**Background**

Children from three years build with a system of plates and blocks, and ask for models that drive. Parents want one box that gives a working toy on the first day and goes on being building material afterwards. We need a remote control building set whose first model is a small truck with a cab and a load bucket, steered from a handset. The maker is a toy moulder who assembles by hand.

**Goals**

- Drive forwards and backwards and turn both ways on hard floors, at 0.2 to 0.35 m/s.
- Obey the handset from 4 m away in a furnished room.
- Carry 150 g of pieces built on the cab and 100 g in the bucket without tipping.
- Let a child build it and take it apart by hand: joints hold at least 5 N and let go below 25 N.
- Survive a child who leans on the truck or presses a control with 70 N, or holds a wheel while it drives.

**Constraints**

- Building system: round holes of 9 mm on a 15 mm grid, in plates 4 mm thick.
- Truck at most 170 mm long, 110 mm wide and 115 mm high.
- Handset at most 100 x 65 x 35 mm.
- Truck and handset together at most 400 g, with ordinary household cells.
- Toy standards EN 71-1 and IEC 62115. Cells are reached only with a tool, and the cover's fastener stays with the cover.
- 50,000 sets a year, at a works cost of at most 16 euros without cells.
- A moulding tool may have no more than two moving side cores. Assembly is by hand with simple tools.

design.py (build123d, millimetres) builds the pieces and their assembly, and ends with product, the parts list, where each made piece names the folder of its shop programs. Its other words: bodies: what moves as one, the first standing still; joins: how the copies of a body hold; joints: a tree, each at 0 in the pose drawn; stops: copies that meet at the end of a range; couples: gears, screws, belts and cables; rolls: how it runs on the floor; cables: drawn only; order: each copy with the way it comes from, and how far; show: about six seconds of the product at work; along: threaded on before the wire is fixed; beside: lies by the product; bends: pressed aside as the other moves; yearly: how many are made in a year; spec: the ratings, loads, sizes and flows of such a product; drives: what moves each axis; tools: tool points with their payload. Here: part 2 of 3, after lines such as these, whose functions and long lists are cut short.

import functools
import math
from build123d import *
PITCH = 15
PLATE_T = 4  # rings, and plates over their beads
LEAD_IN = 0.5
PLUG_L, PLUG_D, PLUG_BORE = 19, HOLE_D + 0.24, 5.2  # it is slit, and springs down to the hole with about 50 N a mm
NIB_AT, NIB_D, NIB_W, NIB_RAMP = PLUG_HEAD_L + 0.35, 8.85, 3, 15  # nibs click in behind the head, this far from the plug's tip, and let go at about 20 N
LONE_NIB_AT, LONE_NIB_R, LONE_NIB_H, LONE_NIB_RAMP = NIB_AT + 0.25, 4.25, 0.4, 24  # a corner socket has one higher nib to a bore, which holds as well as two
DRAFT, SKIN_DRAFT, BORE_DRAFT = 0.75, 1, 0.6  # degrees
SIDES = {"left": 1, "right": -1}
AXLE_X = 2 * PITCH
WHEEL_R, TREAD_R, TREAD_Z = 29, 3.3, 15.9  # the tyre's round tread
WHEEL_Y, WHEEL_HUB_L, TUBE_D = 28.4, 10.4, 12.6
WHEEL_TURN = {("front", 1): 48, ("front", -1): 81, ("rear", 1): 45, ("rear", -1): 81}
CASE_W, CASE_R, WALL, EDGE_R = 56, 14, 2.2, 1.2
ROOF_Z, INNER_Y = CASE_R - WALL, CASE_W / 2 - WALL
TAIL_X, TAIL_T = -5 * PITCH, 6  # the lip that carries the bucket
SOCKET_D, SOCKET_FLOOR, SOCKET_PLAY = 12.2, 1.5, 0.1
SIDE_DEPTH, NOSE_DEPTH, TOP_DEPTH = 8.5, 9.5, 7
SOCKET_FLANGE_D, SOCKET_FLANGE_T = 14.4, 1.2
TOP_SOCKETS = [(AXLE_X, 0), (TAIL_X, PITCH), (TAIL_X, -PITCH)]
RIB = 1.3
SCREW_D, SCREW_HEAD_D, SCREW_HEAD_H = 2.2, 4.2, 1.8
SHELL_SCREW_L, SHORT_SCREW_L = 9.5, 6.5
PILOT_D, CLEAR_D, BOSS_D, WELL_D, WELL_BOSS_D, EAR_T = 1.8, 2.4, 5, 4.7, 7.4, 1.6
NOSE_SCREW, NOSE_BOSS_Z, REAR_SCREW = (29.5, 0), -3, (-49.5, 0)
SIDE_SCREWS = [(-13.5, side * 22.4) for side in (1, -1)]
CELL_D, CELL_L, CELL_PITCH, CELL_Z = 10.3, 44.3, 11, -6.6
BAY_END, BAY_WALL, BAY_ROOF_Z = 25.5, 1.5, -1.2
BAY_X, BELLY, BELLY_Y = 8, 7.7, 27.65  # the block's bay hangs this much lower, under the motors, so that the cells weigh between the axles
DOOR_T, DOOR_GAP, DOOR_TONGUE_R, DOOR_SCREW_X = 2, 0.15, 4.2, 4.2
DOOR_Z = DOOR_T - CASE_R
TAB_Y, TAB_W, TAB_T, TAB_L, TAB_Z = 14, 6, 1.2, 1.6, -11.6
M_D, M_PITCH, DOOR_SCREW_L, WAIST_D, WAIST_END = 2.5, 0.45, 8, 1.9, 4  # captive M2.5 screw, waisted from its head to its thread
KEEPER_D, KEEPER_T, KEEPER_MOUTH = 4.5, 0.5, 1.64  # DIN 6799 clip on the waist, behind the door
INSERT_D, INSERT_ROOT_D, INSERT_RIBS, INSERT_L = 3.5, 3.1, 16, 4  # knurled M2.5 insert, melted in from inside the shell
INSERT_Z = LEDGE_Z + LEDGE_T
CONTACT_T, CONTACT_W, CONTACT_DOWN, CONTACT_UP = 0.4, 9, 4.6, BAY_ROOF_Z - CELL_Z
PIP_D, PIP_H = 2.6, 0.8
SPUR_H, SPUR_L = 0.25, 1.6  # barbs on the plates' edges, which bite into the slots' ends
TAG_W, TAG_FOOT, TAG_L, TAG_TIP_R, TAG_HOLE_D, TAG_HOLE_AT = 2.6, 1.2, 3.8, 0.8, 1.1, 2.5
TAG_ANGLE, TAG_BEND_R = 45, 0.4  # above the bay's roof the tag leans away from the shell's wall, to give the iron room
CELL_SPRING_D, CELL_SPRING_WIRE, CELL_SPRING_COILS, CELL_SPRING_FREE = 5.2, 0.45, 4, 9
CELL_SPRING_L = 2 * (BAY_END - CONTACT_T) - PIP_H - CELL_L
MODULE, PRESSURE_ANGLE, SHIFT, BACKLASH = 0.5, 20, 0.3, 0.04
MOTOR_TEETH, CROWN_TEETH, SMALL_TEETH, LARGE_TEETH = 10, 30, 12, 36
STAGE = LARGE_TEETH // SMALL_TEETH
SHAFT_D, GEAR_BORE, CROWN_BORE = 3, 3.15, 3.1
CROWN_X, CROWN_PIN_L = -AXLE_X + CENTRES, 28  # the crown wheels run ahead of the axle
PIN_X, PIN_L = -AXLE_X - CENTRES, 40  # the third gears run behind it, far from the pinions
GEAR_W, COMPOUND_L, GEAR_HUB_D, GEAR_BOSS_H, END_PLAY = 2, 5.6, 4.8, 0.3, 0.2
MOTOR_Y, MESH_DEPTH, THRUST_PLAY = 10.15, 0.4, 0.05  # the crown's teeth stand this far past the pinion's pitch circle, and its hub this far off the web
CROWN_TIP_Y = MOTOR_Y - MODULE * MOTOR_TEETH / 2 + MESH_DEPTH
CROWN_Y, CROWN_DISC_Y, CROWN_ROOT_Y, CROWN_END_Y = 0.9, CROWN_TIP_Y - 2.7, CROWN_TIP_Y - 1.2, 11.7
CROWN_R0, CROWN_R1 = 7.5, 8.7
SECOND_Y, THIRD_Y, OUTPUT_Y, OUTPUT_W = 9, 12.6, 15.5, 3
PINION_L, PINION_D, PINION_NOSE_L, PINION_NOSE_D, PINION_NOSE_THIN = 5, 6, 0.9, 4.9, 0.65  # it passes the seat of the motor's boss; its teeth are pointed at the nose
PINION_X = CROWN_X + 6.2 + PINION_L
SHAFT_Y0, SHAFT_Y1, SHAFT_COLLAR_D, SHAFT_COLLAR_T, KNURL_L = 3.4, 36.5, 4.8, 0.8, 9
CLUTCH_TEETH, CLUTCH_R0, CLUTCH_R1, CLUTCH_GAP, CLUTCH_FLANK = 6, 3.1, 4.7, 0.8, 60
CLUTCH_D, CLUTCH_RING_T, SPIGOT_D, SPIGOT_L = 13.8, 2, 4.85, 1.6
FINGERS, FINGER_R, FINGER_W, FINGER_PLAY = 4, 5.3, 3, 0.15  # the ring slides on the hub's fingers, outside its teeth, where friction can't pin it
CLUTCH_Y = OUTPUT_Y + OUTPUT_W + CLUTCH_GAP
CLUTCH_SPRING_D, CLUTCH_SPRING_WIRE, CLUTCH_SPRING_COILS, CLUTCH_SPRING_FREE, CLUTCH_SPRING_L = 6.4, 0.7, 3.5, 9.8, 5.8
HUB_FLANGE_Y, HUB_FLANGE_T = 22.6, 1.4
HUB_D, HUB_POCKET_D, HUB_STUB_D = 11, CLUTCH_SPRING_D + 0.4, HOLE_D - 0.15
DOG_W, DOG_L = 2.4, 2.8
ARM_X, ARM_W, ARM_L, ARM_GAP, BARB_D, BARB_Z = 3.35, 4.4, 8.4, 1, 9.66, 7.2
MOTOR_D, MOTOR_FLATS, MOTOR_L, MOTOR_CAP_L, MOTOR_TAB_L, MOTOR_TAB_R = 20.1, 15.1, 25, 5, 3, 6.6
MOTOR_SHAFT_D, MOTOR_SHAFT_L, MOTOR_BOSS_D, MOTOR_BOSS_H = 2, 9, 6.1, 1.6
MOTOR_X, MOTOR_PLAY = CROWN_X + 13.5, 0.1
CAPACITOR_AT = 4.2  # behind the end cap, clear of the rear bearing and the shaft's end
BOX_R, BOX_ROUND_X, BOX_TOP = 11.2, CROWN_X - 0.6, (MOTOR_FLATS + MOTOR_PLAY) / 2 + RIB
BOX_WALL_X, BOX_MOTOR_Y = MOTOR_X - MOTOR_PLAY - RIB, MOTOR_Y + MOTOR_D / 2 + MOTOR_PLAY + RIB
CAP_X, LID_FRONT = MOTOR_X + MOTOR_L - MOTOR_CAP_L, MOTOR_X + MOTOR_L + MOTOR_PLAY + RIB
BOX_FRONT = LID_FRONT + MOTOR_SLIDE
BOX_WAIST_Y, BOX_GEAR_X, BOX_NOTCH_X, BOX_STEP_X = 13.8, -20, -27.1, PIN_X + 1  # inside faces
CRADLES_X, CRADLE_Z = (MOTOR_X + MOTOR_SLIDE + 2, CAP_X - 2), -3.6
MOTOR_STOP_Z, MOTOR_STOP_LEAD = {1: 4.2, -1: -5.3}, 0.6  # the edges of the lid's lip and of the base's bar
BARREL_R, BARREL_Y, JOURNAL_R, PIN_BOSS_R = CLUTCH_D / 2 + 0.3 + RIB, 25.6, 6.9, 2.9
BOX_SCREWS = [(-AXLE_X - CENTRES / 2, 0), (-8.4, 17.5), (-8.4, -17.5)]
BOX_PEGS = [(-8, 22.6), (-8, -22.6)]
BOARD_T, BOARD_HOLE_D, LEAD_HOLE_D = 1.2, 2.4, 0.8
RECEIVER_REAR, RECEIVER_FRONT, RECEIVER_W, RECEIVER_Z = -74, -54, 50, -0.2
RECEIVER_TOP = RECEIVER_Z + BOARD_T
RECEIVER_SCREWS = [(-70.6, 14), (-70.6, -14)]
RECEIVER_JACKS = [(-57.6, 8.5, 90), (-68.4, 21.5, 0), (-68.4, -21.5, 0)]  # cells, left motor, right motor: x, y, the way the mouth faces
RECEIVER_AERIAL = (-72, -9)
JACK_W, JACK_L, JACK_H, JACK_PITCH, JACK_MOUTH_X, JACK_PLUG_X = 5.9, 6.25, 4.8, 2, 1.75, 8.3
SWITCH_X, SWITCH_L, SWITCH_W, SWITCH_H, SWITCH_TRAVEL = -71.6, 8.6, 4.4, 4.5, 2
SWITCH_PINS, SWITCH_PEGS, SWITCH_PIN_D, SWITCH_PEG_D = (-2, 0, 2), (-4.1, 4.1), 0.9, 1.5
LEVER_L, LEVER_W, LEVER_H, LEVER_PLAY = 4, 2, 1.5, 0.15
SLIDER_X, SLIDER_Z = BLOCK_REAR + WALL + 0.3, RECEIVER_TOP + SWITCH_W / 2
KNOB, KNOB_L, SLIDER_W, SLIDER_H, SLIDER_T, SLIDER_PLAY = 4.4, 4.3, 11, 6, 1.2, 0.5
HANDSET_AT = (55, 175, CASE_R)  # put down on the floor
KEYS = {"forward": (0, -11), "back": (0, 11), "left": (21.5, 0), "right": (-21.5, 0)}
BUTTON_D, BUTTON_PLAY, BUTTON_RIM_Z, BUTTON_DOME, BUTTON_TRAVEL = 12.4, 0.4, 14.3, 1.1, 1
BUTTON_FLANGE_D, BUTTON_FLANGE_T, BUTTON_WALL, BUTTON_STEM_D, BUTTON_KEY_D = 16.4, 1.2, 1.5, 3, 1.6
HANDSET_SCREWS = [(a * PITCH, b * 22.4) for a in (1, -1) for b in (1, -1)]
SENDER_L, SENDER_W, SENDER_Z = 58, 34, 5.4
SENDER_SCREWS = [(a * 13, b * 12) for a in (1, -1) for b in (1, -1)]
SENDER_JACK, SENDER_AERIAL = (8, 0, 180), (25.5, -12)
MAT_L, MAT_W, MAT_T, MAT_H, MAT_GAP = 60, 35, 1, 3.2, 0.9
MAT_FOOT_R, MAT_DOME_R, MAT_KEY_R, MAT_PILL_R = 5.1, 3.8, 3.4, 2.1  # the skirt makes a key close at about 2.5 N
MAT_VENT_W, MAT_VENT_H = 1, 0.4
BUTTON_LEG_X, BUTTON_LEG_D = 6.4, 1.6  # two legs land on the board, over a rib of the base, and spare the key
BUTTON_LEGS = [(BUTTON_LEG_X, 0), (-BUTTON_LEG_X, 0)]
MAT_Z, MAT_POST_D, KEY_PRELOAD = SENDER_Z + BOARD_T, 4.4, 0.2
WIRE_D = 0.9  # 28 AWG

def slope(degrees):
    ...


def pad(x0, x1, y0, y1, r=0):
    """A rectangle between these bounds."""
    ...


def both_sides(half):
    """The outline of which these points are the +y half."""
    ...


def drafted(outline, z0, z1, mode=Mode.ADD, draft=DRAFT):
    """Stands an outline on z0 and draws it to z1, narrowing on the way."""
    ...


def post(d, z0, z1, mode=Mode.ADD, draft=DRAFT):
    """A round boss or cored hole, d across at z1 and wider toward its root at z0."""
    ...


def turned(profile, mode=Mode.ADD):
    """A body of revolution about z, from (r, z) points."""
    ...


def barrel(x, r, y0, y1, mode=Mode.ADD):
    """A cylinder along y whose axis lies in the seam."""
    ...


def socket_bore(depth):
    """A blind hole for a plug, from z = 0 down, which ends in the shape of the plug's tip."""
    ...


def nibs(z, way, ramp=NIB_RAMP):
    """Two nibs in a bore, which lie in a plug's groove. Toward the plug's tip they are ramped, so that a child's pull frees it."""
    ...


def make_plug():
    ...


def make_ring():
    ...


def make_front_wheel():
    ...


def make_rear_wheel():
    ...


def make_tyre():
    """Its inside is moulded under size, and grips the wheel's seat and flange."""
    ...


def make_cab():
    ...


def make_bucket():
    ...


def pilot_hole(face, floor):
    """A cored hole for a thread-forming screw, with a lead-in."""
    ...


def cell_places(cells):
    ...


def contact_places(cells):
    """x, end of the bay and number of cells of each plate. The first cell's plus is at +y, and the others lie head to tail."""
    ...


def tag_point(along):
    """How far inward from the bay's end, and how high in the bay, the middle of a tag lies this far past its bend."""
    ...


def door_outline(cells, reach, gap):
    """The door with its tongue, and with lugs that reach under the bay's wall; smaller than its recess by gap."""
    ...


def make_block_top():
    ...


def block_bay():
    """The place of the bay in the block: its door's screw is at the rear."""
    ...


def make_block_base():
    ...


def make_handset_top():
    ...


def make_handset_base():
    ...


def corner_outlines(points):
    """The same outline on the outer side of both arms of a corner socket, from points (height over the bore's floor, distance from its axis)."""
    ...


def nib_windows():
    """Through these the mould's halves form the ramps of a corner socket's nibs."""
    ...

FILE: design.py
def make_corner_socket():
    """A side socket and an end socket in one; the origin is where their axes cross."""
    r, mouth, root = SOCKET_D / 2, CASE_W / 2 - PITCH, LONE_NIB_R + LONE_NIB_H
    arms = (((1, 0, 0), CASE_R, NOSE_DEPTH), ((0, 1, 0), mouth, SIDE_DEPTH))
    with BuildPart() as socket:
        for way, face, depth in arms:
            with Locations(Plane((0, 0, 0), z_dir=way)):
                floor = face - depth - SOCKET_FLOOR
                turned([(0, floor - 0.2), (r - 0.8, floor), (r, floor + 0.8), (r, face), (0, face)])
        barrel(0, CASE_R, -CASE_W, CASE_W, Mode.INTERSECT)
        for way, face, depth in arms:
            with Locations(Plane(Vector(way) * face, z_dir=way)):
                socket_bore(depth)
        back, crest = LONE_NIB_AT - 1.5, LONE_NIB_AT + 0.1
        extrude(corner_outlines([(back, LONE_NIB_R), (crest, LONE_NIB_R), (crest + 2 * LONE_NIB_H, root), (back, root)]), NIB_W, both=True)
        add(nib_windows(), mode=Mode.SUBTRACT)
    return socket.part


def make_socket():
    r, flange = SOCKET_D / 2, -WALL - 0.2
    with BuildPart() as socket:
        turned([(0, 0), (r - 0.03, 0), (r, flange), (SOCKET_FLANGE_D / 2, flange), (SOCKET_FLANGE_D / 2, flange - SOCKET_FLANGE_T + 0.1),
                (r, flange - SOCKET_FLANGE_T + 0.1), (r - 0.1, -SIDE_DEPTH - 0.5), (r - 1, -SIDE_DEPTH - SOCKET_FLOOR), (0, -SIDE_DEPTH - SOCKET_FLOOR)])
        socket_bore(SIDE_DEPTH)
        nibs(NIB_AT - SIDE_DEPTH, -1)
    return socket.part


def door(cells, reach):
    half = cells * CELL_PITCH / 2
    with BuildPart() as lid:
        drafted(door_outline(cells, reach, DOOR_GAP), DOOR_Z, -CASE_R, draft=10)
        edge = DOOR_GAP - half - 0.2 - reach
        with BuildSketch(Plane.XZ.offset(TAB_Y)):
            Polygon((edge, DOOR_Z), (edge + 1.9, DOOR_Z), (edge + 0.5, TAB_Z + TAB_T), (edge - TAB_L, TAB_Z + TAB_T),
                    (edge - TAB_L, TAB_Z + 0.2), (edge - TAB_L + 0.4, TAB_Z), (edge, TAB_Z), align=None)
        tab = extrude(amount=TAB_W / 2, both=True)
        mirror(tab, about=Plane.XZ)
        with Locations((half + DOOR_SCREW_X, 0, -CASE_R)):  # countersunk for ISO 10642 M2.5
            turned([(0, 0), (2.85, 0), (M_D / 2 + 0.1, 1.5), (M_D / 2 + 0.1, DOOR_T), (0, DOOR_T)], Mode.SUBTRACT)
    return lid.part


def make_block_door():
    return door(3, 0)


def make_handset_door():
    return door(2, BAY_WALL)


def button(arrow):
    """A domed cap with this arrow sunk in its top."""
    r, under = BUTTON_D / 2, ROOF_Z - BUTTON_FLANGE_T
    with BuildPart() as cap:
        with BuildSketch(Plane.XZ):
            with BuildLine():
                Polyline((r - 0.04, BUTTON_RIM_Z), (r, ROOF_Z), (BUTTON_FLANGE_D / 2, ROOF_Z), (BUTTON_FLANGE_D / 2, under), (0, under), (0, BUTTON_RIM_Z + BUTTON_DOME))
                TangentArc((0, BUTTON_RIM_Z + BUTTON_DOME), (r - 0.04, BUTTON_RIM_Z), tangent=(1, 0))
            make_face()
        revolve(axis=Axis.Z)
        post(BUTTON_D - 2 * BUTTON_WALL, under, BUTTON_RIM_Z - 1, Mode.SUBTRACT)
        post(BUTTON_STEM_D, BUTTON_RIM_Z - 1, MAT_Z + MAT_H - KEY_PRELOAD)
        with Locations(*BUTTON_LEGS):
            post(BUTTON_LEG_D, under, MAT_Z + BUTTON_TRAVEL)
        with GridLocations(1, BUTTON_FLANGE_D, 1, 2):
            post(BUTTON_KEY_D + 0.4, under, ROOF_Z, Mode.SUBTRACT, 0)
        with BuildSketch(Plane.XY.offset(BUTTON_RIM_Z + BUTTON_DOME - 0.5)):
            Polygon(*arrow, align=None)
        extrude(amount=1, dir=(0, 0, 1), mode=Mode.SUBTRACT)
    return cap.part


STRAIGHT_ARROW = [(0, -3.2), (2.4, -0.4), (0.8, -0.4), (0.8, 3), (-0.8, 3), (-0.8, -0.4), (-2.4, -0.4)]
TURN_ARROW = [(3.1, -0.8), (0.8, 1.2), (0.8, -0.1), (-0.6, -0.1), (-1, 0.3), (-1, 2.4), (-2.4, 2.4), (-2.4, -0.3), (-1.2, -1.5), (0.8, -1.5), (0.8, -2.8)]


def make_drive_button():
    return button(STRAIGHT_ARROW)


def make_left_button():
    return button(TURN_ARROW)


def make_right_button():
    return button([(-x, y) for x, y in reversed(TURN_ARROW)])


def make_key_mat():
    """Each key stands on a skirt; its carbon face bridges a comb on the board. Channels underneath let the air out of each dome and in again."""
    top = MAT_H
    with BuildPart() as mat:
        drafted(pad(-MAT_L / 2, MAT_L / 2, -MAT_W / 2, MAT_W / 2, 4), 0, MAT_T, draft=0)
        with Locations(*SENDER_SCREWS):
            post(MAT_POST_D + 0.2, 0, MAT_T, Mode.SUBTRACT, 0)
        with Locations(*[(x, -y) for x, y in (SENDER_JACK[:2], SENDER_AERIAL)]):  # room for soldered pins
            post(2 * JACK_PITCH, 0, MAT_T, Mode.SUBTRACT, 0)
        with Locations(*KEYS.values()):
            turned([(0, 0), (MAT_FOOT_R, 0), (MAT_FOOT_R, MAT_T), (MAT_KEY_R, top - 0.6), (MAT_KEY_R - 0.1, top), (0, top)])
            turned([(0, 0), (MAT_DOME_R, 0), (MAT_DOME_R - 0.1, MAT_T), (MAT_KEY_R - 0.4, top - 1.3), (MAT_PILL_R, top - 1.3),
                    (MAT_PILL_R - 0.1, MAT_GAP), (0, MAT_GAP)], Mode.SUBTRACT)
            with Locations(*BUTTON_LEGS):
                post(BUTTON_LEG_D + 0.5, 0, MAT_T, Mode.SUBTRACT, 0)
        for x in sorted({x for x, _ in KEYS.values()}):
            drafted(pad(x - MAT_VENT_W / 2, x + MAT_VENT_W / 2, -MAT_W, MAT_W), 0, MAT_VENT_H, Mode.SUBTRACT, 0)
    return mat.part


def make_slider():
    """z points out of the block. Its pocket slips over the switch's lever, and the rear wall keeps it there."""
    with BuildPart() as slider:
        drafted(pad(-SLIDER_W / 2, SLIDER_W / 2, -SLIDER_H / 2, SLIDER_H / 2, 0.5), -SLIDER_T, 0, draft=0)
        drafted(pad(-KNOB / 2, KNOB / 2, -KNOB / 2, KNOB / 2), 0, KNOB_L)
        chamfer(slider.edges().group_by(Axis.Z)[-1], 0.4)
        x, y, tip = (LEVER_W + LEVER_PLAY) / 2, (LEVER_H + LEVER_PLAY) / 2, SLIDER_X - (SWITCH_X - SWITCH_H / 2 - LEVER_L)
        drafted(pad(-x, x, -y, y), -SLIDER_T, tip, Mode.SUBTRACT, 0)
    return slider.part


# Gearbox

def gear_room_plan(grow=0):
    """The room for the gears, from above. Its walls step in to be the thrust faces of the crown wheel and of the second and third gears."""
    rear, seat = PIN_X - BOX_R - 2, CROWN_END_Y + END_PLAY - THRUST_PLAY
    second, third = (y - GEAR_BOSS_H - END_PLAY / 2 for y in (SECOND_Y, THIRD_Y))
    end, output = THIRD_Y + COMPOUND_L + END_PLAY / 2, OUTPUT_Y + OUTPUT_W + 3 * END_PLAY
    half = [(BOX_WALL_X, BOX_WAIST_Y), (CROWN_X + PIN_BOSS_R, BOX_WAIST_Y), (CROWN_X + PIN_BOSS_R, seat), (BOX_GEAR_X - 0.6, seat), (BOX_GEAR_X - 0.6, OUTPUT_Y - 0.8),
            (BOX_GEAR_X, OUTPUT_Y - 0.8), (BOX_GEAR_X, output), (BOX_STEP_X, output), (BOX_STEP_X, end), (rear, end), (rear, third), (BOX_STEP_X, third),
            (BOX_STEP_X, second), (BOX_NOTCH_X, second)]
    with BuildSketch() as plan:
        add(both_sides(half))
        if grow:
            offset(amount=grow, kind=Kind.INTERSECTION)
    return plan.sketch


def gearbox_body(side, inset, plan):
    """Round about the gears, and low where it lies over the bay."""
    with BuildPart() as body:
        with BuildSketch(Plane.XZ):
            with Locations(((PIN_X + BOX_ROUND_X) / 2, 0)):
                SlotCenterToCenter(BOX_ROUND_X - PIN_X, 2 * (BOX_R - inset))
            add(pad(BOX_ROUND_X, BOX_FRONT + 1, inset - BELLY, BOX_TOP - inset))
        extrude(amount=CASE_W / 2, both=True)
        drafted(plan, 0, side * (BOX_R + 1), Mode.INTERSECT)
    return body.part


def gear_room(side, grow=0):
    return gearbox_body(side, RIB - grow, gear_room_plan(grow))


def motor_room(side, grow=0):
    """It takes the full 20.1 x 15.1 x 25 of two 130 motors, and is open through the base's floor. In the base it is longer by their slide, up to a low bar.
    In the lid it ends at a lip, which comes down behind the end caps, over their bearings and tags, and keeps the pinions in mesh."""
    y, stop = BOX_MOTOR_Y - RIB + grow, MOTOR_STOP_Z[side]
    front = (LID_FRONT if side > 0 else BOX_FRONT) - RIB + grow
    with BuildPart() as room:
        drafted(pad(BOX_WALL_X + RIB - grow, front, -y, y), 0, BOX_TOP - RIB + grow if side > 0 else -BELLY)
        drafted(pad(CAP_X, front + 2 * RIB, -y, y), 0, stop + side * grow)
        if side < 0:  # the side walls step down to the bar, under the corner sockets
            drafted(pad(LID_FRONT, front + 2 * RIB, -CASE_W / 2, CASE_W / 2), 0, stop)
        elif not grow:  # the lip's bevel pushes the motors the last bit home
            chamfer(room.edges().filter_by(Axis.Y).sort_by_distance((front, 0, stop))[0], MOTOR_STOP_LEAD)
    return room.part


def motor_section(d):
    """A circle with the motor's two flats."""
    with BuildSketch() as section:
        Circle(d / 2)
        Rectangle(d + 1, MOTOR_FLATS + d - MOTOR_D, mode=Mode.INTERSECT)
    return section.sketch


def motor_place(side):
    return Plane((MOTOR_X, side * MOTOR_Y, 0), x_dir=(0, 1, 0), z_dir=(-1, 0, 0)).location


def gearbox_seats(past=0):
    """What the shafts, the pins, the clutches and the motors' bosses take out of both halves."""
    with BuildPart() as seats:
        for x, length in ((CROWN_X, CROWN_PIN_L), (PIN_X, PIN_L)):
            barrel(x, SHAFT_D / 2 + 0.02, -length / 2 - 0.15, length / 2 + 0.15)
        for side in (1, -1):
            barrel(-AXLE_X, GEAR_BORE / 2, side * (SHAFT_Y0 - END_PLAY / 2), side * SECOND_Y)
            barrel(-AXLE_X, BARREL_R - RIB, side * OUTPUT_Y, side * (HUB_FLANGE_Y + HUB_FLANGE_T + END_PLAY))
            barrel(-AXLE_X, HUB_D / 2 + 0.1, side * OUTPUT_Y, side * (CASE_W / 2 + past))
            with Locations(motor_place(side)):
                r = (MOTOR_BOSS_D + MOTOR_PLAY) / 2
                turned([(0, -1), (r + LEAD_IN, -1), (r + LEAD_IN, 0), (r, LEAD_IN), (r, MOTOR_BOSS_H + 1), (0, MOTOR_BOSS_H + 1)])
    return seats.part


def gearbox_half(side):
    with BuildSketch() as plan:
        add(gear_room_plan(RIB))
        add(pad(BOX_WALL_X, LID_FRONT if side > 0 else BOX_FRONT, -BOX_MOTOR_Y, BOX_MOTOR_Y))
    add(gearbox_body(side, 0, plan.sketch))
    for x, y in ((-AXLE_X, SECOND_Y), (CROWN_X, CROWN_PIN_L / 2 + 1.4), (PIN_X, PIN_L / 2 + 1.4)):
        barrel(x, PIN_BOSS_R, -y, y)
    for way in (1, -1):
        barrel(-AXLE_X, BARREL_R, way * OUTPUT_Y, way * BARREL_Y)
        barrel(-AXLE_X, JOURNAL_R, way * OUTPUT_Y, way * CASE_W / 2)
    split(bisect_by=Plane.XY, keep=Keep.TOP if side > 0 else Keep.BOTTOM)
    drafted(pad(PIN_X, -AXLE_X, 1 - SECOND_Y, SECOND_Y - 1), 0, side * EAR_T, draft=0)
    add([gear_room(side), motor_room(side)], mode=Mode.SUBTRACT)
    with BuildPart(mode=Mode.PRIVATE) as web:  # it carries the crown wheels' pin, and their thrust sets the depth of their mesh
        middle = CROWN_Y - THRUST_PLAY + BOX_R * slope(DRAFT)
        drafted(pad(BOX_NOTCH_X - RIB, BOX_WALL_X + RIB, -middle, middle), side * BOX_R, 0)
        add(gear_room(side, RIB / 2), mode=Mode.INTERSECT)
    add(web.part)
    add(gearbox_seats(), mode=Mode.SUBTRACT)


def motor_cradles():
    """A keel between the motors, and two ribs that are hollowed to their cans."""
    y = BOX_MOTOR_Y - RIB / 2
    with BuildPart() as cradles:
        drafted(pad(BOX_WALL_X + RIB / 2, BOX_FRONT - RIB / 2, -RIB / 2, RIB / 2), -BELLY, MOTOR_STOP_Z[-1])
        for x in CRADLES_X:
            drafted(pad(x - RIB / 2, x + RIB / 2, -y, y), -BELLY, CRADLE_Z)
        with Locations(motor_place(1), motor_place(-1)):
            post(MOTOR_D + MOTOR_PLAY / 2, 0, -MOTOR_L, Mode.SUBTRACT, 0)
    return cradles.part


def make_gearbox_base():
    with BuildPart() as base:
        gearbox_half(-1)
        add(motor_cradles())
        for (x, y), (screw_x, screw_y) in zip(SIDE_SCREWS, BOX_SCREWS[1:]):  # ears, clamped between the shells
            way = math.copysign(1, y)
            drafted(pad(BOX_GEAR_X + RIB / 2, BOX_WALL_X + RIB / 2, way * (BOX_WAIST_Y + RIB / 2), y + way * 2.9, 0.4), 0, -EAR_T, draft=0)
            drafted(pad(screw_x - RIB, BOX_WALL_X + RIB / 2, way * (BOX_WAIST_Y + RIB / 2), screw_y + way * RIB), -1, 0.5 - SHORT_SCREW_L)
        with Locations(*SIDE_SCREWS):
            post(CLEAR_D, 0, -EAR_T, Mode.SUBTRACT, 0)
        with Locations(*BOX_SCREWS):
            post(BOSS_D, -1, -SHORT_SCREW_L + 0.5)
            pilot_hole(0, 0.5 - SHORT_SCREW_L)
        with Locations(*BOX_PEGS):
            post(1.5, 0, EAR_T - 0.1, draft=4)
    return base.part


def make_gearbox_lid():
    with BuildPart() as lid:
        gearbox_half(1)
        for x, y in BOX_PEGS:
            way = math.copysign(1, y)
            drafted(pad(x - 2.6, BOX_WALL_X + RIB / 2, way * (BOX_WAIST_Y + RIB / 2), y + way * 2.2, 0.4), 0, EAR_T, draft=0)
            drafted(pad(-AXLE_X - 2, -AXLE_X + 2, way * (BARREL_Y - 1.5), way * (BARREL_Y - 0.2)), BARREL_R - 0.6, BOX_R)  # keeps the leads in
        with Locations(*BOX_SCREWS):
            post(CLEAR_D, 0, EAR_T, Mode.SUBTRACT, 0)
        with Locations(*BOX_PEGS):
            post(1.8, 0, EAR_T, Mode.SUBTRACT, 0)
    return lid.part


def tooth_thickness(teeth, shift, r):
    """The angle, in radians, that an involute tooth takes up at radius r."""
    alpha = math.radians(PRESSURE_ANGLE)
    pitch_r = MODULE * teeth / 2
    there = math.acos(min(pitch_r * math.cos(alpha) / r, 1))
    at_pitch = MODULE * (math.pi / 2 + 2 * shift * math.tan(alpha)) - BACKLASH
    return at_pitch / pitch_r + 2 * (math.tan(alpha) - alpha - math.tan(there) + there)


@functools.cache
def gear_outline(teeth, shift, tip_d=None, thin=0):
    """A spur gear with a tooth on +x. Pinions have their tips cut back to keep a land; wheels have theirs raised, to keep a tooth in mesh when the play is taken up."""
    pitch_r = MODULE * teeth / 2
    base, root = pitch_r * math.cos(math.radians(PRESSURE_ANGLE)), pitch_r + MODULE * (shift - 1.35)
    tip = tip_d / 2 if tip_d else pitch_r + MODULE * (shift + (0.9 if shift > 0 else 1.1))
    half = lambda r: (tooth_thickness(teeth, shift, r) - thin / pitch_r) / 2
    at = lambda r, angle: (r * math.cos(angle), r * math.sin(angle))
    step = 2 * math.pi / teeth
    with BuildSketch() as outline:
        with BuildLine():
            for k in range(teeth):
                flanks = [[at(r, k * step + way * half(r)) for r in (root, base, (base + tip) / 2, tip)] for way in (-1, 1)]
                for flank in flanks:
                    Line(*flank[:2])
                    ThreePointArc(*flank[1:])
                Line(flanks[0][-1], flanks[1][-1])
                Line(flanks[1][0], at(root, (k + 1) * step - half(root)))
        make_face()
    return outline.sketch


def gear_bore(z0, z1, d=GEAR_BORE, lead=0.15):
    turned([(0, z0), (d / 2 + lead, z0), (d / 2, z0 + lead), (d / 2, z1 - lead), (d / 2 + lead, z1), (0, z1)], Mode.SUBTRACT)


def face_teeth(count, sections):
    """Teeth that stand on a face, lofted through sections (radius, root z, root width, tip z, tip width)."""
    with BuildPart() as tooth:
        for r, root, root_w, tip, tip_w in sections:
            with BuildSketch(Plane.YZ.offset(r)):
                Polygon((-root_w / 2, root), (root_w / 2, root), (tip_w / 2, tip), (-tip_w / 2, tip), align=None)
        loft(ruled=True)
    with PolarLocations(0, count):
        add(tooth.part)


def clutch_teeth(z, way):
    """Ramped teeth on the face at z, which seat on their flanks."""
    high, ramp = CLUTCH_GAP - 0.1, 2 * slope(CLUTCH_FLANK)
    widths = [(r, 2 * r * slope(90 / CLUTCH_TEETH)) for r in (CLUTCH_R0, CLUTCH_R1)]
    face_teeth(CLUTCH_TEETH, [(r, z, w + ramp * CLUTCH_GAP / 2, z + way * high, w - ramp * (high - CLUTCH_GAP / 2)) for r, w in widths])


def make_pinion():
    """Its bore has the grip that the motor's maker asks for. Its nose goes in first, and the pointed teeth turn it into the crown wheel's gaps."""
    teeth, nose = gear_outline(MOTOR_TEETH, SHIFT, PINION_D), gear_outline(MOTOR_TEETH, SHIFT, PINION_NOSE_D, PINION_NOSE_THIN)
    with BuildPart() as pinion:
        loft([teeth, *[outline.moved(Location((0, 0, z))) for outline, z in ((teeth, PINION_L - PINION_NOSE_L), (nose, PINION_L))]], ruled=True)
        gear_bore(0, PINION_L, MOTOR_SHAFT_D - 0.04)
    return pinion.part


def make_crown_wheel():
    root, tip = CROWN_ROOT_Y - CROWN_Y, CROWN_TIP_Y - CROWN_Y
    sections = []
    for r in (CROWN_R0, CROWN_R1 - 0.05):  # at each radius the teeth are the rack that the pinion rolls on there
        rolling = r * MOTOR_TEETH / CROWN_TEETH
        flank = 2 * math.tan(math.acos(MODULE * MOTOR_TEETH / 2 * math.cos(math.radians(PRESSURE_ANGLE)) / rolling))
        width = rolling * (2 * math.pi / MOTOR_TEETH - tooth_thickness(MOTOR_TEETH, SHIFT, rolling)) - 2 * BACKLASH
        level = MOTOR_Y - rolling - CROWN_Y
        sections.append((r, root, width + flank * (level - root), tip, width - flank * (tip - level)))
    with BuildPart() as crown:
        post(GEAR_HUB_D, 0, CROWN_END_Y - CROWN_Y, draft=0)
        chamfer(crown.edges().filter_by(GeomType.CIRCLE), 0.3)  # leads the hub in between the web and the pin's seat
        post(2 * CROWN_R1 + 0.1, CROWN_DISC_Y - CROWN_Y, root, draft=0)
        face_teeth(CROWN_TEETH, sections)
        drafted(gear_outline(SMALL_TEETH, SHIFT), root, SECOND_Y + GEAR_W + END_PLAY - CROWN_Y, draft=0)
        gear_bore(0, CROWN_END_Y - CROWN_Y, CROWN_BORE, 0.1)
    return crown.part


def make_compound_gear():
    with BuildPart() as gear:
        extrude(gear_outline(LARGE_TEETH, -SHIFT), GEAR_W)
        extrude(gear_outline(SMALL_TEETH, SHIFT), COMPOUND_L)
        post(GEAR_HUB_D, 0, -GEAR_BOSS_H, draft=0)  # it bears on the gearbox's wall, and keeps the teeth off it
        gear_bore(-GEAR_BOSS_H, COMPOUND_L)
    return gear.part


def make_output_gear():
    with BuildPart() as gear:
        extrude(gear_outline(LARGE_TEETH, -SHIFT), OUTPUT_W)
        clutch_teeth(OUTPUT_W, 1)
        gear_bore(0, OUTPUT_W)
    return gear.part


def finger_outlines(play=0):
    """The hub's fingers, or with play the ring's notches for them."""
    with BuildSketch() as outline:
        with PolarLocations(CLUTCH_D / 2, FINGERS, start_angle=180 / FINGERS):
            Rectangle(CLUTCH_D - 2 * FINGER_R + 2 * play, FINGER_W + play)
    return outline.sketch


def make_clutch_ring():
    """It is centred on the shaft, and its spigot centres the spring."""
    r, top = SPIGOT_D / 2, CLUTCH_RING_T + SPIGOT_L
    with BuildPart() as ring:
        post(CLUTCH_D, 0, CLUTCH_RING_T, draft=0)
        extrude(finger_outlines(FINGER_PLAY), CLUTCH_RING_T, mode=Mode.SUBTRACT)
        chamfer(ring.edges().group_by(Axis.Z)[-1].filter_by(GeomType.LINE), 0.3)
        turned([(0, CLUTCH_RING_T), (r, CLUTCH_RING_T), (r, top - 0.5), (r - 0.2, top), (0, top)])
        with Locations(Location((0, 0, 0), (0, 0, 180 / CLUTCH_TEETH))):
            clutch_teeth(0, -1)
        gear_bore(0, top)
    return ring.part


def make_hub():
    """Fingers take the drive from the clutch ring, two dogs turn the wheel, and two barbed arms keep it on. z = 0 is at the fingers' tips, level with the ring's face."""
    flange, floor, face = HUB_FLANGE_Y - CLUTCH_Y, CLUTCH_RING_T + CLUTCH_SPRING_L, WHEEL_Y - CLUTCH_Y
    end, r, pocket = face + WHEEL_HUB_L, HUB_STUB_D / 2, HUB_POCKET_D / 2
    root, core = r + BARB_Z * slope(BORE_DRAFT), ARM_X - ARM_GAP
    with BuildSketch() as fingers:
        add(finger_outlines())
        Circle(CLUTCH_D / 2 - 0.1, mode=Mode.INTERSECT)
    with BuildPart() as hub:
        drafted(fingers.sketch, flange, 0, draft=BORE_DRAFT)
        chamfer(hub.edges().group_by(Axis.Z)[0].filter_by(GeomType.LINE), LEAD_IN)
        turned([(pocket + 0.05, flange + LEAD_IN), (pocket + LEAD_IN, flange), (CLUTCH_D / 2, flange), (CLUTCH_D / 2, flange + HUB_FLANGE_T), (HUB_D / 2, flange + HUB_FLANGE_T),
                (HUB_D / 2 - 0.05, face), (root, face), (r, face + BARB_Z), (r, end - 0.3), (r - 0.3, end), (0, end), (0, floor), (pocket, floor)])
        with PolarLocations(0, 2):
            drafted(pad(core, HUB_D, -HUB_D, HUB_D), face, face + ARM_L + ARM_GAP, Mode.SUBTRACT, 0)
        with BuildPart() as arms:
            foot = face + BARB_Z + 0.15
            turned([(0, face), (root, face), (r, foot), (BARB_D / 2, foot + 0.22), (BARB_D / 2, foot + 0.35), (r - 0.05, face + ARM_L), (0, face + ARM_L)])
            Box(HUB_D, ARM_W, 2 * end, mode=Mode.INTERSECT)
            Box(2 * ARM_X, HUB_D, 2 * end, mode=Mode.SUBTRACT)
        with BuildSketch() as dogs:
            Circle(HUB_D / 2 - 0.1)
            Rectangle(DOG_W, HUB_D, mode=Mode.INTERSECT)
        drafted(dogs.sketch, face, face + DOG_L, draft=0)
        seat, depth = SHAFT_D / 2 - 0.04, SHAFT_Y1 - CLUTCH_Y  # the knurl bites into the bore, and the shaft stops on its end
        turned([(0, floor), (seat + 0.3, floor), (seat, depth - KNURL_L), (seat, depth), (0, depth)], Mode.SUBTRACT)
    return hub.part


def shaft_profile():
    r, collar, end = SHAFT_D / 2, OUTPUT_Y - SHAFT_Y0, SHAFT_Y1 - SHAFT_Y0
    return [(0, 0), (r - 0.3, 0), (r, 0.3), (r, collar - SHAFT_COLLAR_T), (SHAFT_COLLAR_D / 2 - 0.2, collar - SHAFT_COLLAR_T), (SHAFT_COLLAR_D / 2, collar - SHAFT_COLLAR_T + 0.2),
            (SHAFT_COLLAR_D / 2, collar - 0.2), (SHAFT_COLLAR_D / 2 - 0.2, collar), (r, collar), (r, end - 0.3), (r - 0.3, end), (0, end)]


def make_output_shaft():
    """Its collar takes the clutch spring's force, and its outer end is knurled for the hub."""
    with BuildPart() as shaft:
        turned(shaft_profile())
    return shaft.part


def coil(d, wire, length):
    with BuildPart() as spring:
        post(d, 0, length, draft=0)
        post(d - 2 * wire, 0, length, Mode.SUBTRACT, 0)
    return spring.part


def make_clutch_spring():
    return coil(CLUTCH_SPRING_D, CLUTCH_SPRING_WIRE, CLUTCH_SPRING_L)


def make_cell_spring():
    return coil(CELL_SPRING_D, CELL_SPRING_WIRE, CELL_SPRING_L)


# Contacts and boards

def contact_outline(cells, tag_l):
    """Corners (x, y, radius) of a flat plate for one cell, with a solder tag of this length, or for two; y = 0 is the cells' axis."""
    w, r = (CONTACT_W + (cells - 1) * CELL_PITCH) / 2, 0.3
    tag = [(TAG_W / 2, CONTACT_UP, r), (TAG_W / 2, CONTACT_UP + tag_l, TAG_TIP_R * (tag_l > TAG_FOOT))] if cells == 1 else []
    foot, edge = CONTACT_UP - 2 * SPUR_L, w - 0.1
    half = [(edge, -CONTACT_DOWN, 0.5), (edge, foot - 0.3, 0.1), (w + SPUR_H, foot, 0.1), (edge, foot + SPUR_L, r), (edge, CONTACT_UP, r), *tag]
    return [*half, *[(-x, y, radius) for x, y, radius in reversed(half)]]

def solder_tag():
    """The bend at the top of the tag's foot, and the leaning end with its hole."""
    y = CONTACT_UP + TAG_FOOT
    hinge = Axis((0, y, CONTACT_T + TAG_BEND_R), (1, 0, 0))
    with BuildSketch() as leaf:
        add(pad(-TAG_W / 2, TAG_W / 2, y, y + TAG_L))
        fillet(leaf.vertices().group_by(Axis.Y)[-1], TAG_TIP_R)
        with Locations((0, y + TAG_HOLE_AT)):
            Circle(TAG_HOLE_D / 2, mode=Mode.SUBTRACT)
    with BuildPart() as tag:
        extrude(leaf.sketch.rotate(hinge, TAG_ANGLE), CONTACT_T)
        with BuildSketch(Plane.XZ.offset(-y)):
            add(pad(-TAG_W / 2, TAG_W / 2, 0, CONTACT_T))
        revolve(axis=hinge, revolution_arc=TAG_ANGLE)
    return tag.part


def contact(cells):
    """A pip at each cell meets its plus or centres its spring."""
    corners = contact_outline(cells, TAG_FOOT)
    with BuildPart() as plate:
        with BuildSketch() as outline:
            Polygon(*[corner[:2] for corner in corners], align=None)
            for x, y, r in corners:
                if r:
                    fillet(outline.vertices().sort_by_distance((x, y))[0], r)
        extrude(amount=CONTACT_T)
        if cells == 1:
            add(solder_tag())
        with GridLocations(CELL_PITCH, 1, cells, 1):
            post(PIP_D, CONTACT_T, CONTACT_T + PIP_H, draft=45)
            post(PIP_D, 0, PIP_H, Mode.SUBTRACT, 45)
    return plate.part


def make_terminal_plate():
    return contact(1)


def make_bridge_plate():
    return contact(2)


def jack_pins(x, y, turn):
    across = Vector(0, JACK_PITCH / 2).rotate(Axis.Z, turn)
    return [(x + way * across.X, y + way * across.Y) for way in (-1, 1)]


def make_receiver_board():
    with BuildPart() as board:
        with BuildSketch():
            add(pad(RECEIVER_REAR, RECEIVER_FRONT, -RECEIVER_W / 2, RECEIVER_W / 2, 1))
            for spots, d in ((RECEIVER_SCREWS, BOARD_HOLE_D), ([pin for jack in RECEIVER_JACKS for pin in jack_pins(*jack)] + [RECEIVER_AERIAL], LEAD_HOLE_D),
                             ([(SWITCH_X, y) for y in SWITCH_PINS], SWITCH_PIN_D), ([(SWITCH_X, y) for y in SWITCH_PEGS], SWITCH_PEG_D)):
                with Locations(*spots):
                    Circle(d / 2, mode=Mode.SUBTRACT)
        extrude(amount=BOARD_T)
    return board.part


def make_sender_board():
    """Its parts are on top; in the handset it lies turned over, with its combs under the key mat."""
    with BuildPart() as board:
        with BuildSketch():
            RectangleRounded(SENDER_L, SENDER_W, 1)
            for spots, d in ((SENDER_SCREWS, BOARD_HOLE_D), ([*jack_pins(*SENDER_JACK), SENDER_AERIAL], LEAD_HOLE_D)):
                with Locations(*spots):
                    Circle(d / 2, mode=Mode.SUBTRACT)
        extrude(amount=BOARD_T)
    return board.part


# Bought parts

def make_motor():
    with BuildPart() as motor:
        drafted(motor_section(MOTOR_D), 0, MOTOR_CAP_L - MOTOR_L, draft=0)
        fillet(motor.edges().group_by(Axis.Z)[-1], 0.9)
        drafted(motor_section(MOTOR_D - 1), MOTOR_CAP_L - MOTOR_L, -MOTOR_L, draft=0)
        post(MOTOR_BOSS_D, -MOTOR_L - 1.5, MOTOR_BOSS_H, draft=0)
        post(MOTOR_SHAFT_D + 0.04, -2.6, MOTOR_BOSS_H, Mode.SUBTRACT, 0)
        with Locations(*[(way * MOTOR_TAB_R, 0, -MOTOR_L - MOTOR_TAB_L / 2) for way in (1, -1)]):
            Box(0.4, 2, MOTOR_TAB_L)
    return motor.part


def make_motor_shaft():
    with BuildPart() as shaft:
        post(MOTOR_SHAFT_D, -2.5, MOTOR_SHAFT_L, draft=0)
        chamfer(shaft.edges().group_by(Axis.Z)[-1], 0.2)
    return shaft.part


def make_capacitor():
    """In the motor's coordinates. Its leads are bent back to lie on the inside of the tags."""
    wire, bend = 0.25, 1
    x, z = MOTOR_TAB_R - 0.2 - wire, -MOTOR_L - CAPACITOR_AT
    with BuildPart() as capacitor:
        with Locations(Location((0, 0, z), (0, 90, 0))):
            Cylinder(1.1, 3.6)
        fillet(capacitor.edges().filter_by(GeomType.CIRCLE), 0.5)
        with BuildLine(Plane.XZ):
            FilletPolyline((x, -MOTOR_L - 1), (x, z), (-x, z), (-x, -MOTOR_L - 1), radius=bend)
        with BuildSketch(Plane((x, 0, -MOTOR_L - 1))):
            Circle(wire)
        sweep()
    return capacitor.part


def dowel(length):
    with BuildPart() as pin:
        post(SHAFT_D, 0, length, draft=0)
        chamfer(pin.edges().filter_by(GeomType.CIRCLE), 0.3)
    return pin.part


def make_gear_pin():
    return dowel(PIN_L)


def make_crown_pin():
    return dowel(CROWN_PIN_L)


def make_cell():
    r = CELL_D / 2
    with BuildPart() as cell:
        turned([(0, 0), (r - 0.4, 0), (r, 0.5), (r, CELL_L - 1.7), (r - 0.4, CELL_L - 1.2), (1.85, CELL_L - 1.2), (1.85, CELL_L), (0, CELL_L)])
    return cell.part


def cross_recess(z):
    with Locations((0, 0, z)):
        Box(2.2, 0.5, 1.8, mode=Mode.SUBTRACT)
        Box(0.5, 2.2, 1.8, mode=Mode.SUBTRACT)


def tapping_screw(length):
    r, head = SCREW_D / 2, SCREW_HEAD_D / 2
    with BuildPart() as screw:
        turned([(0, -length), (0.2, -length), (r, 1.8 - length), (r, 0), (head, 0), (head, 1), (1.4, SCREW_HEAD_H), (0, SCREW_HEAD_H)])
        cross_recess(SCREW_HEAD_H)
    return screw.part


def make_shell_screw():
    return tapping_screw(SHELL_SCREW_L)


def make_short_screw():
    return tapping_screw(SHORT_SCREW_L)


def make_door_screw():
    r, waist, head = M_D / 2, WAIST_D / 2, 2.8
    with BuildPart() as screw:
        turned([(0, -DOOR_SCREW_L), (r - 0.25, -DOOR_SCREW_L), (r, 0.25 - DOOR_SCREW_L), (r, -WAIST_END), (waist, -WAIST_END), (waist, waist - head), (head, 0), (0, 0)])
        with BuildSketch():
            RegularPolygon(0.75, 6, major_radius=False)
        extrude(amount=-1.1, mode=Mode.SUBTRACT)
    return screw.part


def make_insert():
    """The melt of its hole flows into the knurl."""
    with BuildPart() as insert:
        with BuildSketch():
            Polygon(*[Vector((INSERT_ROOT_D if k % 2 else INSERT_D) / 2, 0).rotate(Axis.Z, k * 180 / INSERT_RIBS) for k in range(2 * INSERT_RIBS)], align=None)
        extrude(amount=-INSERT_L)
        post(M_D, 0, -INSERT_L, Mode.SUBTRACT, 0)
    return insert.part


def make_keeper():
    with BuildPart() as clip:
        with BuildSketch():
            Circle(KEEPER_D / 2)
            Circle(WAIST_D / 2, mode=Mode.SUBTRACT)
            add(pad(0, KEEPER_D, -KEEPER_MOUTH / 2, KEEPER_MOUTH / 2), mode=Mode.SUBTRACT)
        extrude(amount=KEEPER_T)
    return clip.part


def make_switch():
    """It seats on z = 0; its lever points to -y and slides along x."""
    with BuildPart() as body:
        drafted(pad(-SWITCH_L / 2, SWITCH_L / 2, -SWITCH_H / 2, SWITCH_H / 2), 0, SWITCH_W, draft=0)
        with Locations((0, -SWITCH_H / 2, SWITCH_W / 2)):
            Box(LEVER_W + SWITCH_TRAVEL + 0.04, 2, LEVER_H + 0.2, mode=Mode.SUBTRACT)
        with Locations(*[(x, 0, -1.5) for x in SWITCH_PINS]):
            Box(0.6, 0.4, 3)
        with Locations(*[(x, 0, -1.5) for x in SWITCH_PEGS]):
            Box(0.3, 1.1, 3)
    return body.part


def make_switch_lever():
    with BuildPart() as lever:
        with Locations((-SWITCH_TRAVEL / 2, -SWITCH_H / 2 + 0.95, SWITCH_W / 2)):
            Box(LEVER_W, LEVER_L + 0.95, LEVER_H, align=(Align.CENTER, Align.MAX, Align.CENTER))
    return lever.part


def make_jack():
    """JST PH side-entry header; its pins go down at the origin and its mouth faces +x."""
    with BuildPart() as jack:
        drafted(pad(-0.4, JACK_L, -JACK_W / 2, JACK_W / 2), 0, JACK_H, draft=0)
        drafted(pad(JACK_MOUTH_X, JACK_L, 0.5 - JACK_W / 2, JACK_W / 2 - 0.5), 0.6, JACK_H - 0.6, Mode.SUBTRACT, 0)
        drafted(pad(JACK_MOUTH_X, JACK_L, -0.6, 0.6), 1, JACK_H, Mode.SUBTRACT, 0)
        with Locations(*jack_pins(0, 0, 0)):
            post(0.7, 0, -BOARD_T - 0.8, draft=0)
    return jack.part


def make_lead_plug():
    with BuildPart() as plug:
        drafted(pad(JACK_MOUTH_X, JACK_PLUG_X, 0.49 - JACK_W / 2, JACK_W / 2 - 0.49), 0.59, JACK_H - 0.59, draft=0)
        drafted(pad(JACK_MOUTH_X + 1, JACK_PLUG_X, -0.5, 0.5), 1, JACK_H - 0.1, draft=0)
        drafted(pad(JACK_PLUG_X - 0.8, JACK_PLUG_X, -JACK_W / 2, JACK_W / 2), 0.3, JACK_H - 0.1, draft=0)
    return plug.part


# Places

BLOCK = Location((0, 0, WHEEL_R))
HANDSET = Location(HANDSET_AT)
BAYS = [(BLOCK * block_bay(), 3), (HANDSET * Location((0, 0, 0), (0, 0, 90)), 2)]
SENDER = HANDSET * Location((0, 0, MAT_Z), (180, 0, 0))
JACKS = [*[BLOCK * Location((x, y, RECEIVER_TOP), (0, 0, turn)) for x, y, turn in RECEIVER_JACKS],
         SENDER * Location((*SENDER_JACK[:2], BOARD_T), (0, 0, SENDER_JACK[2]))]
SWITCH = BLOCK * Location((SWITCH_X, 0, RECEIVER_TOP), (0, 0, -90))
UPSIDE_DOWN = Location((0, 0, 0), (180, 0, 0))


def on_axis(x, side, y, turn=0):
    """A piece whose z points out of that side of the block, turned from +x toward +z."""
    turn = math.radians(turn)
    return BLOCK * Plane((x, side * y, 0), x_dir=(math.cos(turn), 0, math.sin(turn)), z_dir=(0, side, 0)).location


def gear_turn(side, stages):
    """The angle at which a gear, so many stages before the wheel, is in mesh."""
    turn = WHEEL_TURN["rear", side]
    for _ in range(stages):
        turn = 180 / SMALL_TEETH - STAGE * turn
    return turn % 360


def pinion_place(side):
    turn = math.radians(gear_turn(side, 3) * CROWN_TEETH / MOTOR_TEETH + 180 / MOTOR_TEETH)
    return BLOCK * Plane((PINION_X, side * MOTOR_Y, 0), x_dir=(0, -side * math.cos(turn), math.sin(turn)), z_dir=(-1, 0, 0)).location


def bay_end(bay, x, end, inward=0):
    """A place on the cells' axis at one end of a bay, with z toward the cell and y up."""
    return bay * Plane((x, end * (BAY_END - inward), CELL_Z), x_dir=(end, 0, 0), z_dir=(0, -end, 0)).location


def minus_ends(inward):
    return [bay_end(bay, x, -(-1) ** k, inward) for bay, cells in BAYS for k, x in enumerate(cell_places(cells))]


def door_screws(z):
    return [bay * Location((cells * CELL_PITCH / 2 + DOOR_SCREW_X, 0, z)) * UPSIDE_DOWN for bay, cells in BAYS]


def corner_place(case, end, side):
    return case * Plane((end * AXLE_X, side * PITCH, 0), x_dir=(end, 0, 0), z_dir=(0, 0, end * side)).location


def nose_place(side, out):
    return BLOCK * Plane((AXLE_X + CASE_R + out, side * PITCH, 0), x_dir=(0, 1, 0.3), z_dir=(1, 0, 0)).location


if __name__ == "__main__":
    both = tuple(SIDES.values())
    plug, ring, short_screw = make_plug(), make_ring(), make_short_screw()
    front_wheel, rear_wheel, tyre, hub = make_front_wheel(), make_rear_wheel(), make_tyre(), make_hub()
    pinion, crown_wheel, compound_gear, output_gear = make_pinion(), make_crown_wheel(), make_compound_gear(), make_output_gear()
    output_shaft, clutch_ring, clutch_spring = make_output_shaft(), make_clutch_ring(), make_clutch_spring()
    motor, motor_shaft, capacitor = make_motor(), make_motor_shaft(), make_capacitor()
    corner_socket, socket, drive_button = make_corner_socket(), make_socket(), make_drive_button()
    terminal_plate, bridge_plate, cell_spring, cell = make_terminal_plate(), make_bridge_plate(), make_cell_spring(), make_cell()
    shell_screw, jack, lead_plug = make_shell_screw(), make_jack(), make_lead_plug()
    door_screw, insert, keeper = make_door_screw(), make_insert(), make_keeper()
    top_plug_z = CASE_R - TOP_DEPTH + PLUG_L / 2
    assembly = Compound(children=[
        BLOCK * make_block_base(),  # Block base-1
        BLOCK * make_block_top(),  # Block top-1
        BLOCK * Location((0, 0, CASE_R + PLATE_T)) * make_cab(),  # Cab-1
        BLOCK * Location((TAIL_X, 0, CASE_R + 2 * PLATE_T)) * make_bucket(),  # Bucket-1
        *[on_axis(AXLE_X, s, WHEEL_Y, WHEEL_TURN["front", s]) * front_wheel for s in both],  # Front wheel
        *[on_axis(-AXLE_X, s, WHEEL_Y, WHEEL_TURN["rear", s]) * rear_wheel for s in both],  # Rear wheel
        *[on_axis(-AXLE_X, s, WHEEL_Y) * tyre for s in both],  # Tyre
        *[on_axis(AXLE_X, s, CASE_W / 2 - SIDE_DEPTH + PLUG_L / 2) * plug for s in both],  # Plug
        *[nose_place(s, PLUG_L / 2 - NOSE_DEPTH) * plug for s in both],  # Plug
        *[BLOCK * Location((x, y, top_plug_z)) * plug for x, y in TOP_SOCKETS],  # Plug
        *[nose_place(s, 0) * ring for s in both],  # Headlamp ring
        *[BLOCK * Location((x, y, CASE_R)) * ring for x, y in TOP_SOCKETS],  # Spacer ring
        *[BLOCK * Location((x, y, CASE_R + PLATE_T)) * ring for x, y in TOP_SOCKETS[1:]],  # Spacer ring
        *[corner_place(BLOCK, 1, s) * corner_socket for s in both],  # Corner socket
        BLOCK * make_gearbox_base(),  # Gearbox base-1
        BLOCK * make_gearbox_lid(),  # Gearbox lid-1
        *[BLOCK * motor_place(s) * motor for s in both],  # Motor
        *[BLOCK * motor_place(s) * motor_shaft for s in both],  # Motor shaft
        *[BLOCK * motor_place(s) * capacitor for s in both],  # Capacitor
        *[pinion_place(s) * pinion for s in both],  # Pinion
        on_axis(PIN_X, 1, -PIN_L / 2) * make_gear_pin(),  # Gear pin-1
        on_axis(CROWN_X, 1, -CROWN_PIN_L / 2) * make_crown_pin(),  # Crown pin-1
        *[on_axis(CROWN_X, s, CROWN_Y, gear_turn(s, 3)) * crown_wheel for s in both],  # Crown wheel
        *[on_axis(-AXLE_X, s, SECOND_Y, gear_turn(s, 2)) * compound_gear for s in both],  # Compound gear
        *[on_axis(PIN_X, s, THIRD_Y, gear_turn(s, 1)) * compound_gear for s in both],  # Compound gear
        *[on_axis(-AXLE_X, s, OUTPUT_Y, gear_turn(s, 0)) * output_gear for s in both],  # Output gear
        *[on_axis(-AXLE_X, s, SHAFT_Y0) * output_shaft for s in both],  # Output shaft
        *[on_axis(-AXLE_X, s, CLUTCH_Y, gear_turn(s, 0)) * clutch_ring for s in both],  # Clutch ring
        *[on_axis(-AXLE_X, s, CLUTCH_Y + CLUTCH_RING_T) * clutch_spring for s in both],  # Clutch spring
        *[on_axis(-AXLE_X, s, CLUTCH_Y, gear_turn(s, 0)) * hub for s in both],  # Hub
        *[BLOCK * Location((x, y, EAR_T)) * short_screw for x, y in BOX_SCREWS],  # Short screw
        BLOCK * Location((0, 0, RECEIVER_Z)) * make_receiver_board(),  # Receiver board-1
        *[BLOCK * Location((x, y, RECEIVER_TOP)) * short_screw for x, y in RECEIVER_SCREWS],  # Short screw
        SWITCH * make_switch(),  # Switch-1
        SWITCH * make_switch_lever(),  # Switch lever-1
        BLOCK * Plane((SLIDER_X, SWITCH_TRAVEL / 2, SLIDER_Z), x_dir=(0, 1, 0), z_dir=(-1, 0, 0)).location * make_slider(),  # Slider-1
        *[BLOCK * Location((x, y, -2 * EAR_T)) * UPSIDE_DOWN * shell_screw for x, y in SIDE_SCREWS],  # Shell screw
        *[BLOCK * Location((*spot, top - EAR_T)) * UPSIDE_DOWN * shell_screw for spot, top in ((NOSE_SCREW, NOSE_BOSS_Z), (REAR_SCREW, 0))],  # Shell screw
        BAYS[0][0] * make_block_door(),  # Block door-1
        HANDSET * make_handset_base(),  # Handset base-1
        HANDSET * make_handset_top(),  # Handset top-1
        *[corner_place(HANDSET, end, s) * corner_socket for end in both for s in both],  # Corner socket
        *[HANDSET * Plane((0, s * CASE_W / 2, 0), z_dir=(0, s, 0)).location * socket for s in both],  # Socket
        HANDSET * Location(KEYS["forward"]) * drive_button,  # Drive button-1
        HANDSET * Location((*KEYS["back"], 0), (0, 0, 180)) * drive_button,  # Drive button-2
        HANDSET * Location(KEYS["left"]) * make_left_button(),  # Left button-1
        HANDSET * Location(KEYS["right"]) * make_right_button(),  # Right button-1
        HANDSET * Location((0, 0, MAT_Z)) * make_key_mat(),  # Key mat-1
        SENDER * make_sender_board(),  # Sender board-1
        *[SENDER * Location((x, y, BOARD_T)) * short_screw for x, y in SENDER_SCREWS],  # Short screw
        *[HANDSET * Location((x, y, -EAR_T)) * UPSIDE_DOWN * shell_screw for x, y in HANDSET_SCREWS],  # Shell screw
        BAYS[1][0] * make_handset_door(),  # Handset door-1
        *[bay_end(bay, x, end) * terminal_plate for bay, cells in BAYS for x, end, count in contact_places(cells) if count == 1],  # Terminal plate
        *[bay_end(bay, x, end) * bridge_plate for bay, cells in BAYS for x, end, count in contact_places(cells) if count == 2],  # Bridge plate
        *[place * cell_spring for place in minus_ends(CONTACT_T)],  # Cell spring
        *[place * cell for place in minus_ends(CONTACT_T + CELL_SPRING_L)],  # Cell
        *[place * insert for place in door_screws(INSERT_Z)],  # Insert
        *[place * keeper for place in door_screws(WAIST_END - CASE_R)],  # Keeper
        *[place * door_screw for place in door_screws(-CASE_R)],  # Door screw
        *[place * jack for place in JACKS],  # Jack
        *[place * lead_plug for place in JACKS],  # Lead plug
    ])


def made(folder, material, finish):
    return {"folder": folder, "material": material, "finish": finish}


def copies(piece, *numbers):
    return [f"{piece}-{n}" for n in numbers]


def point(place, *xyz):
    return list((place * Location(xyz)).position)


def way_of(place, *xyz):
    return [b - a for a, b in zip(point(place, 0, 0, 0), point(place, *xyz))]


def put(names, way=None, travel=20):
    names = [names] if isinstance(names, str) else names
    return {"put": names, "from": list(way), "travel": travel} if way else {"put": names}


def lead(case, colour, *spots):
    """A wire inside the block or the handset, through these points."""
    spots = [Vector(point(case, *spot)) for spot in spots]
    ways = [(spots[min(k + 1, len(spots) - 1)] - spots[max(k - 1, 0)]).normalized() for k in range(len(spots))]
    return {"d": WIRE_D, "finish": f"{colour} plastic", "through": [["frame", list(spot), list(way)] for spot, way in zip(spots, ways)]}


def channel(side, lane, z):
    """Points along a side channel: over the clutch housing, then inward past the shell's screw."""
    return [(x + lane / 2, side * (y + lane), z) for x, y in ((-42, 21.4), (-AXLE_X, 21.4), (-22, 21.4), (-18.1, 20.6), (-15.5, 18), (-11.5, 17.2))]


def motor_leads(side):
    """From the plug along the side channel, over the lid and down in front of its lip to the motor's outer and inner tag."""
    x, y, _ = RECEIVER_JACKS[1]
    start, z, high, tag = x + JACK_PLUG_X, RECEIVER_TOP + JACK_H / 2, 9.6, MOTOR_X + MOTOR_L + MOTOR_TAB_L - 0.7
    outer, inner, drop = MOTOR_Y + MOTOR_TAB_R, MOTOR_Y - MOTOR_TAB_R, LID_FRONT + WIRE_D + 0.2
    ends = {"yellow": (0, [(12, 17.2, high), (17, 15.5, high), (LID_FRONT - 0.6, 11, high), (drop, 7.6, 8), (drop, inner + 1, 4.6), (tag, inner, 1)]),
            "blue": (1, [(12, 18.2, high), (LID_FRONT - 2, 18, high + 0.2), (drop - 0.4, 17.6, high - 0.6), (drop + 0.3, outer + 0.2, 5.6), (tag, outer, 1)])}
    return [lead(BLOCK, colour, (start, side * (y + 2 * lane - 1), z), (start + 5, side * (y + 1.5 * lane - 0.3), z + 0.6), *channel(side, lane, high), *[(a, side * b, c) for a, b, c in spots])
            for colour, (lane, spots) in ends.items()]


def cell_leads():
    """From each board's plug to its bay's two tags. The handset's leads are 75 long, so that its top can lie beside its base while they are plugged."""
    x, y, _ = RECEIVER_JACKS[0]
    y, z, high = y + JACK_PLUG_X, RECEIVER_TOP + JACK_H / 2, 10.7
    inward, up = tag_point(TAG_HOLE_AT)
    tag, plug, low = BAY_END - inward, SENDER_JACK[0] - JACK_PLUG_X, SENDER_Z - JACK_H / 2
    plus, minus = BAY_X + CELL_PITCH, BAY_X - CELL_PITCH
    return [lead(BLOCK, "red", (x + 1, y, z), (x + 1.4, y + 2.4, z + 2), (x + 4.5, y + 4.2, z + 5.6), *channel(1, 0, high), (-4, 14, high), (0, 0, high), (3, -14, high),
                 (8, -21.5, high - 0.2), (13.5, -23.4, 7), (plus - 1, -23.2, 1), (plus, -tag, up - BELLY)),
            lead(BLOCK, "black", (x - 1, y, z), (x - 0.6, y + 2.6, z + 2.4), (x + 3.5, y + 5.2, z + 6.2), *channel(1, 1, high), (-6, 20, high), (minus - 0.5, 23, 8), (minus, 23.4, 2), (minus, tag, up - BELLY)),
            *[lead(HANDSET, colour, *[(a, way * b, c) for a, b, c in ((plug, 1, low), (plug - 4.5, 1.6, low - 0.6), (-8, 4.6, 1.2), (-4.6, 7.6, 0.8), (9, 7.6, 0.8), (13, 11, 0.8),
                                                                      (9, 14.4, 0.8), (-11, 14.4, 0.8), (-18, 10, 2.4), (-tag, CELL_PITCH / 2, up))])
              for colour, way in (("red", -1), ("black", 1))]]


def aerials():
    """Quarter-wave wires for 2.4 GHz."""
    (x, y), top = RECEIVER_AERIAL, RECEIVER_TOP
    u, v = SENDER_AERIAL
    return [lead(BLOCK, "white", (x, y, top), (x + 0.3, y + 0.6, top + 3), (x + 1, y + 2.6, top + 7), (x + 3, y + 7, top + 9.4), (x + 9, y + 14, top + 9.6), (x + 13, y + 18, top + 9.6)),
            lead(HANDSET, "white", (u, -v, SENDER_Z), (u + 0.6, -v - 1, SENDER_Z - 2.4), (u + 3, -v - 3.4, SENDER_Z - 4), (u + 8, -v - 7, SENDER_Z - 4.4), (u + 11, -v - 13, SENDER_Z - 4.4),
                 (u + 8, -v - 19, SENDER_Z - 4.4), (u + 3, -v - 21, SENDER_Z - 4.4))]
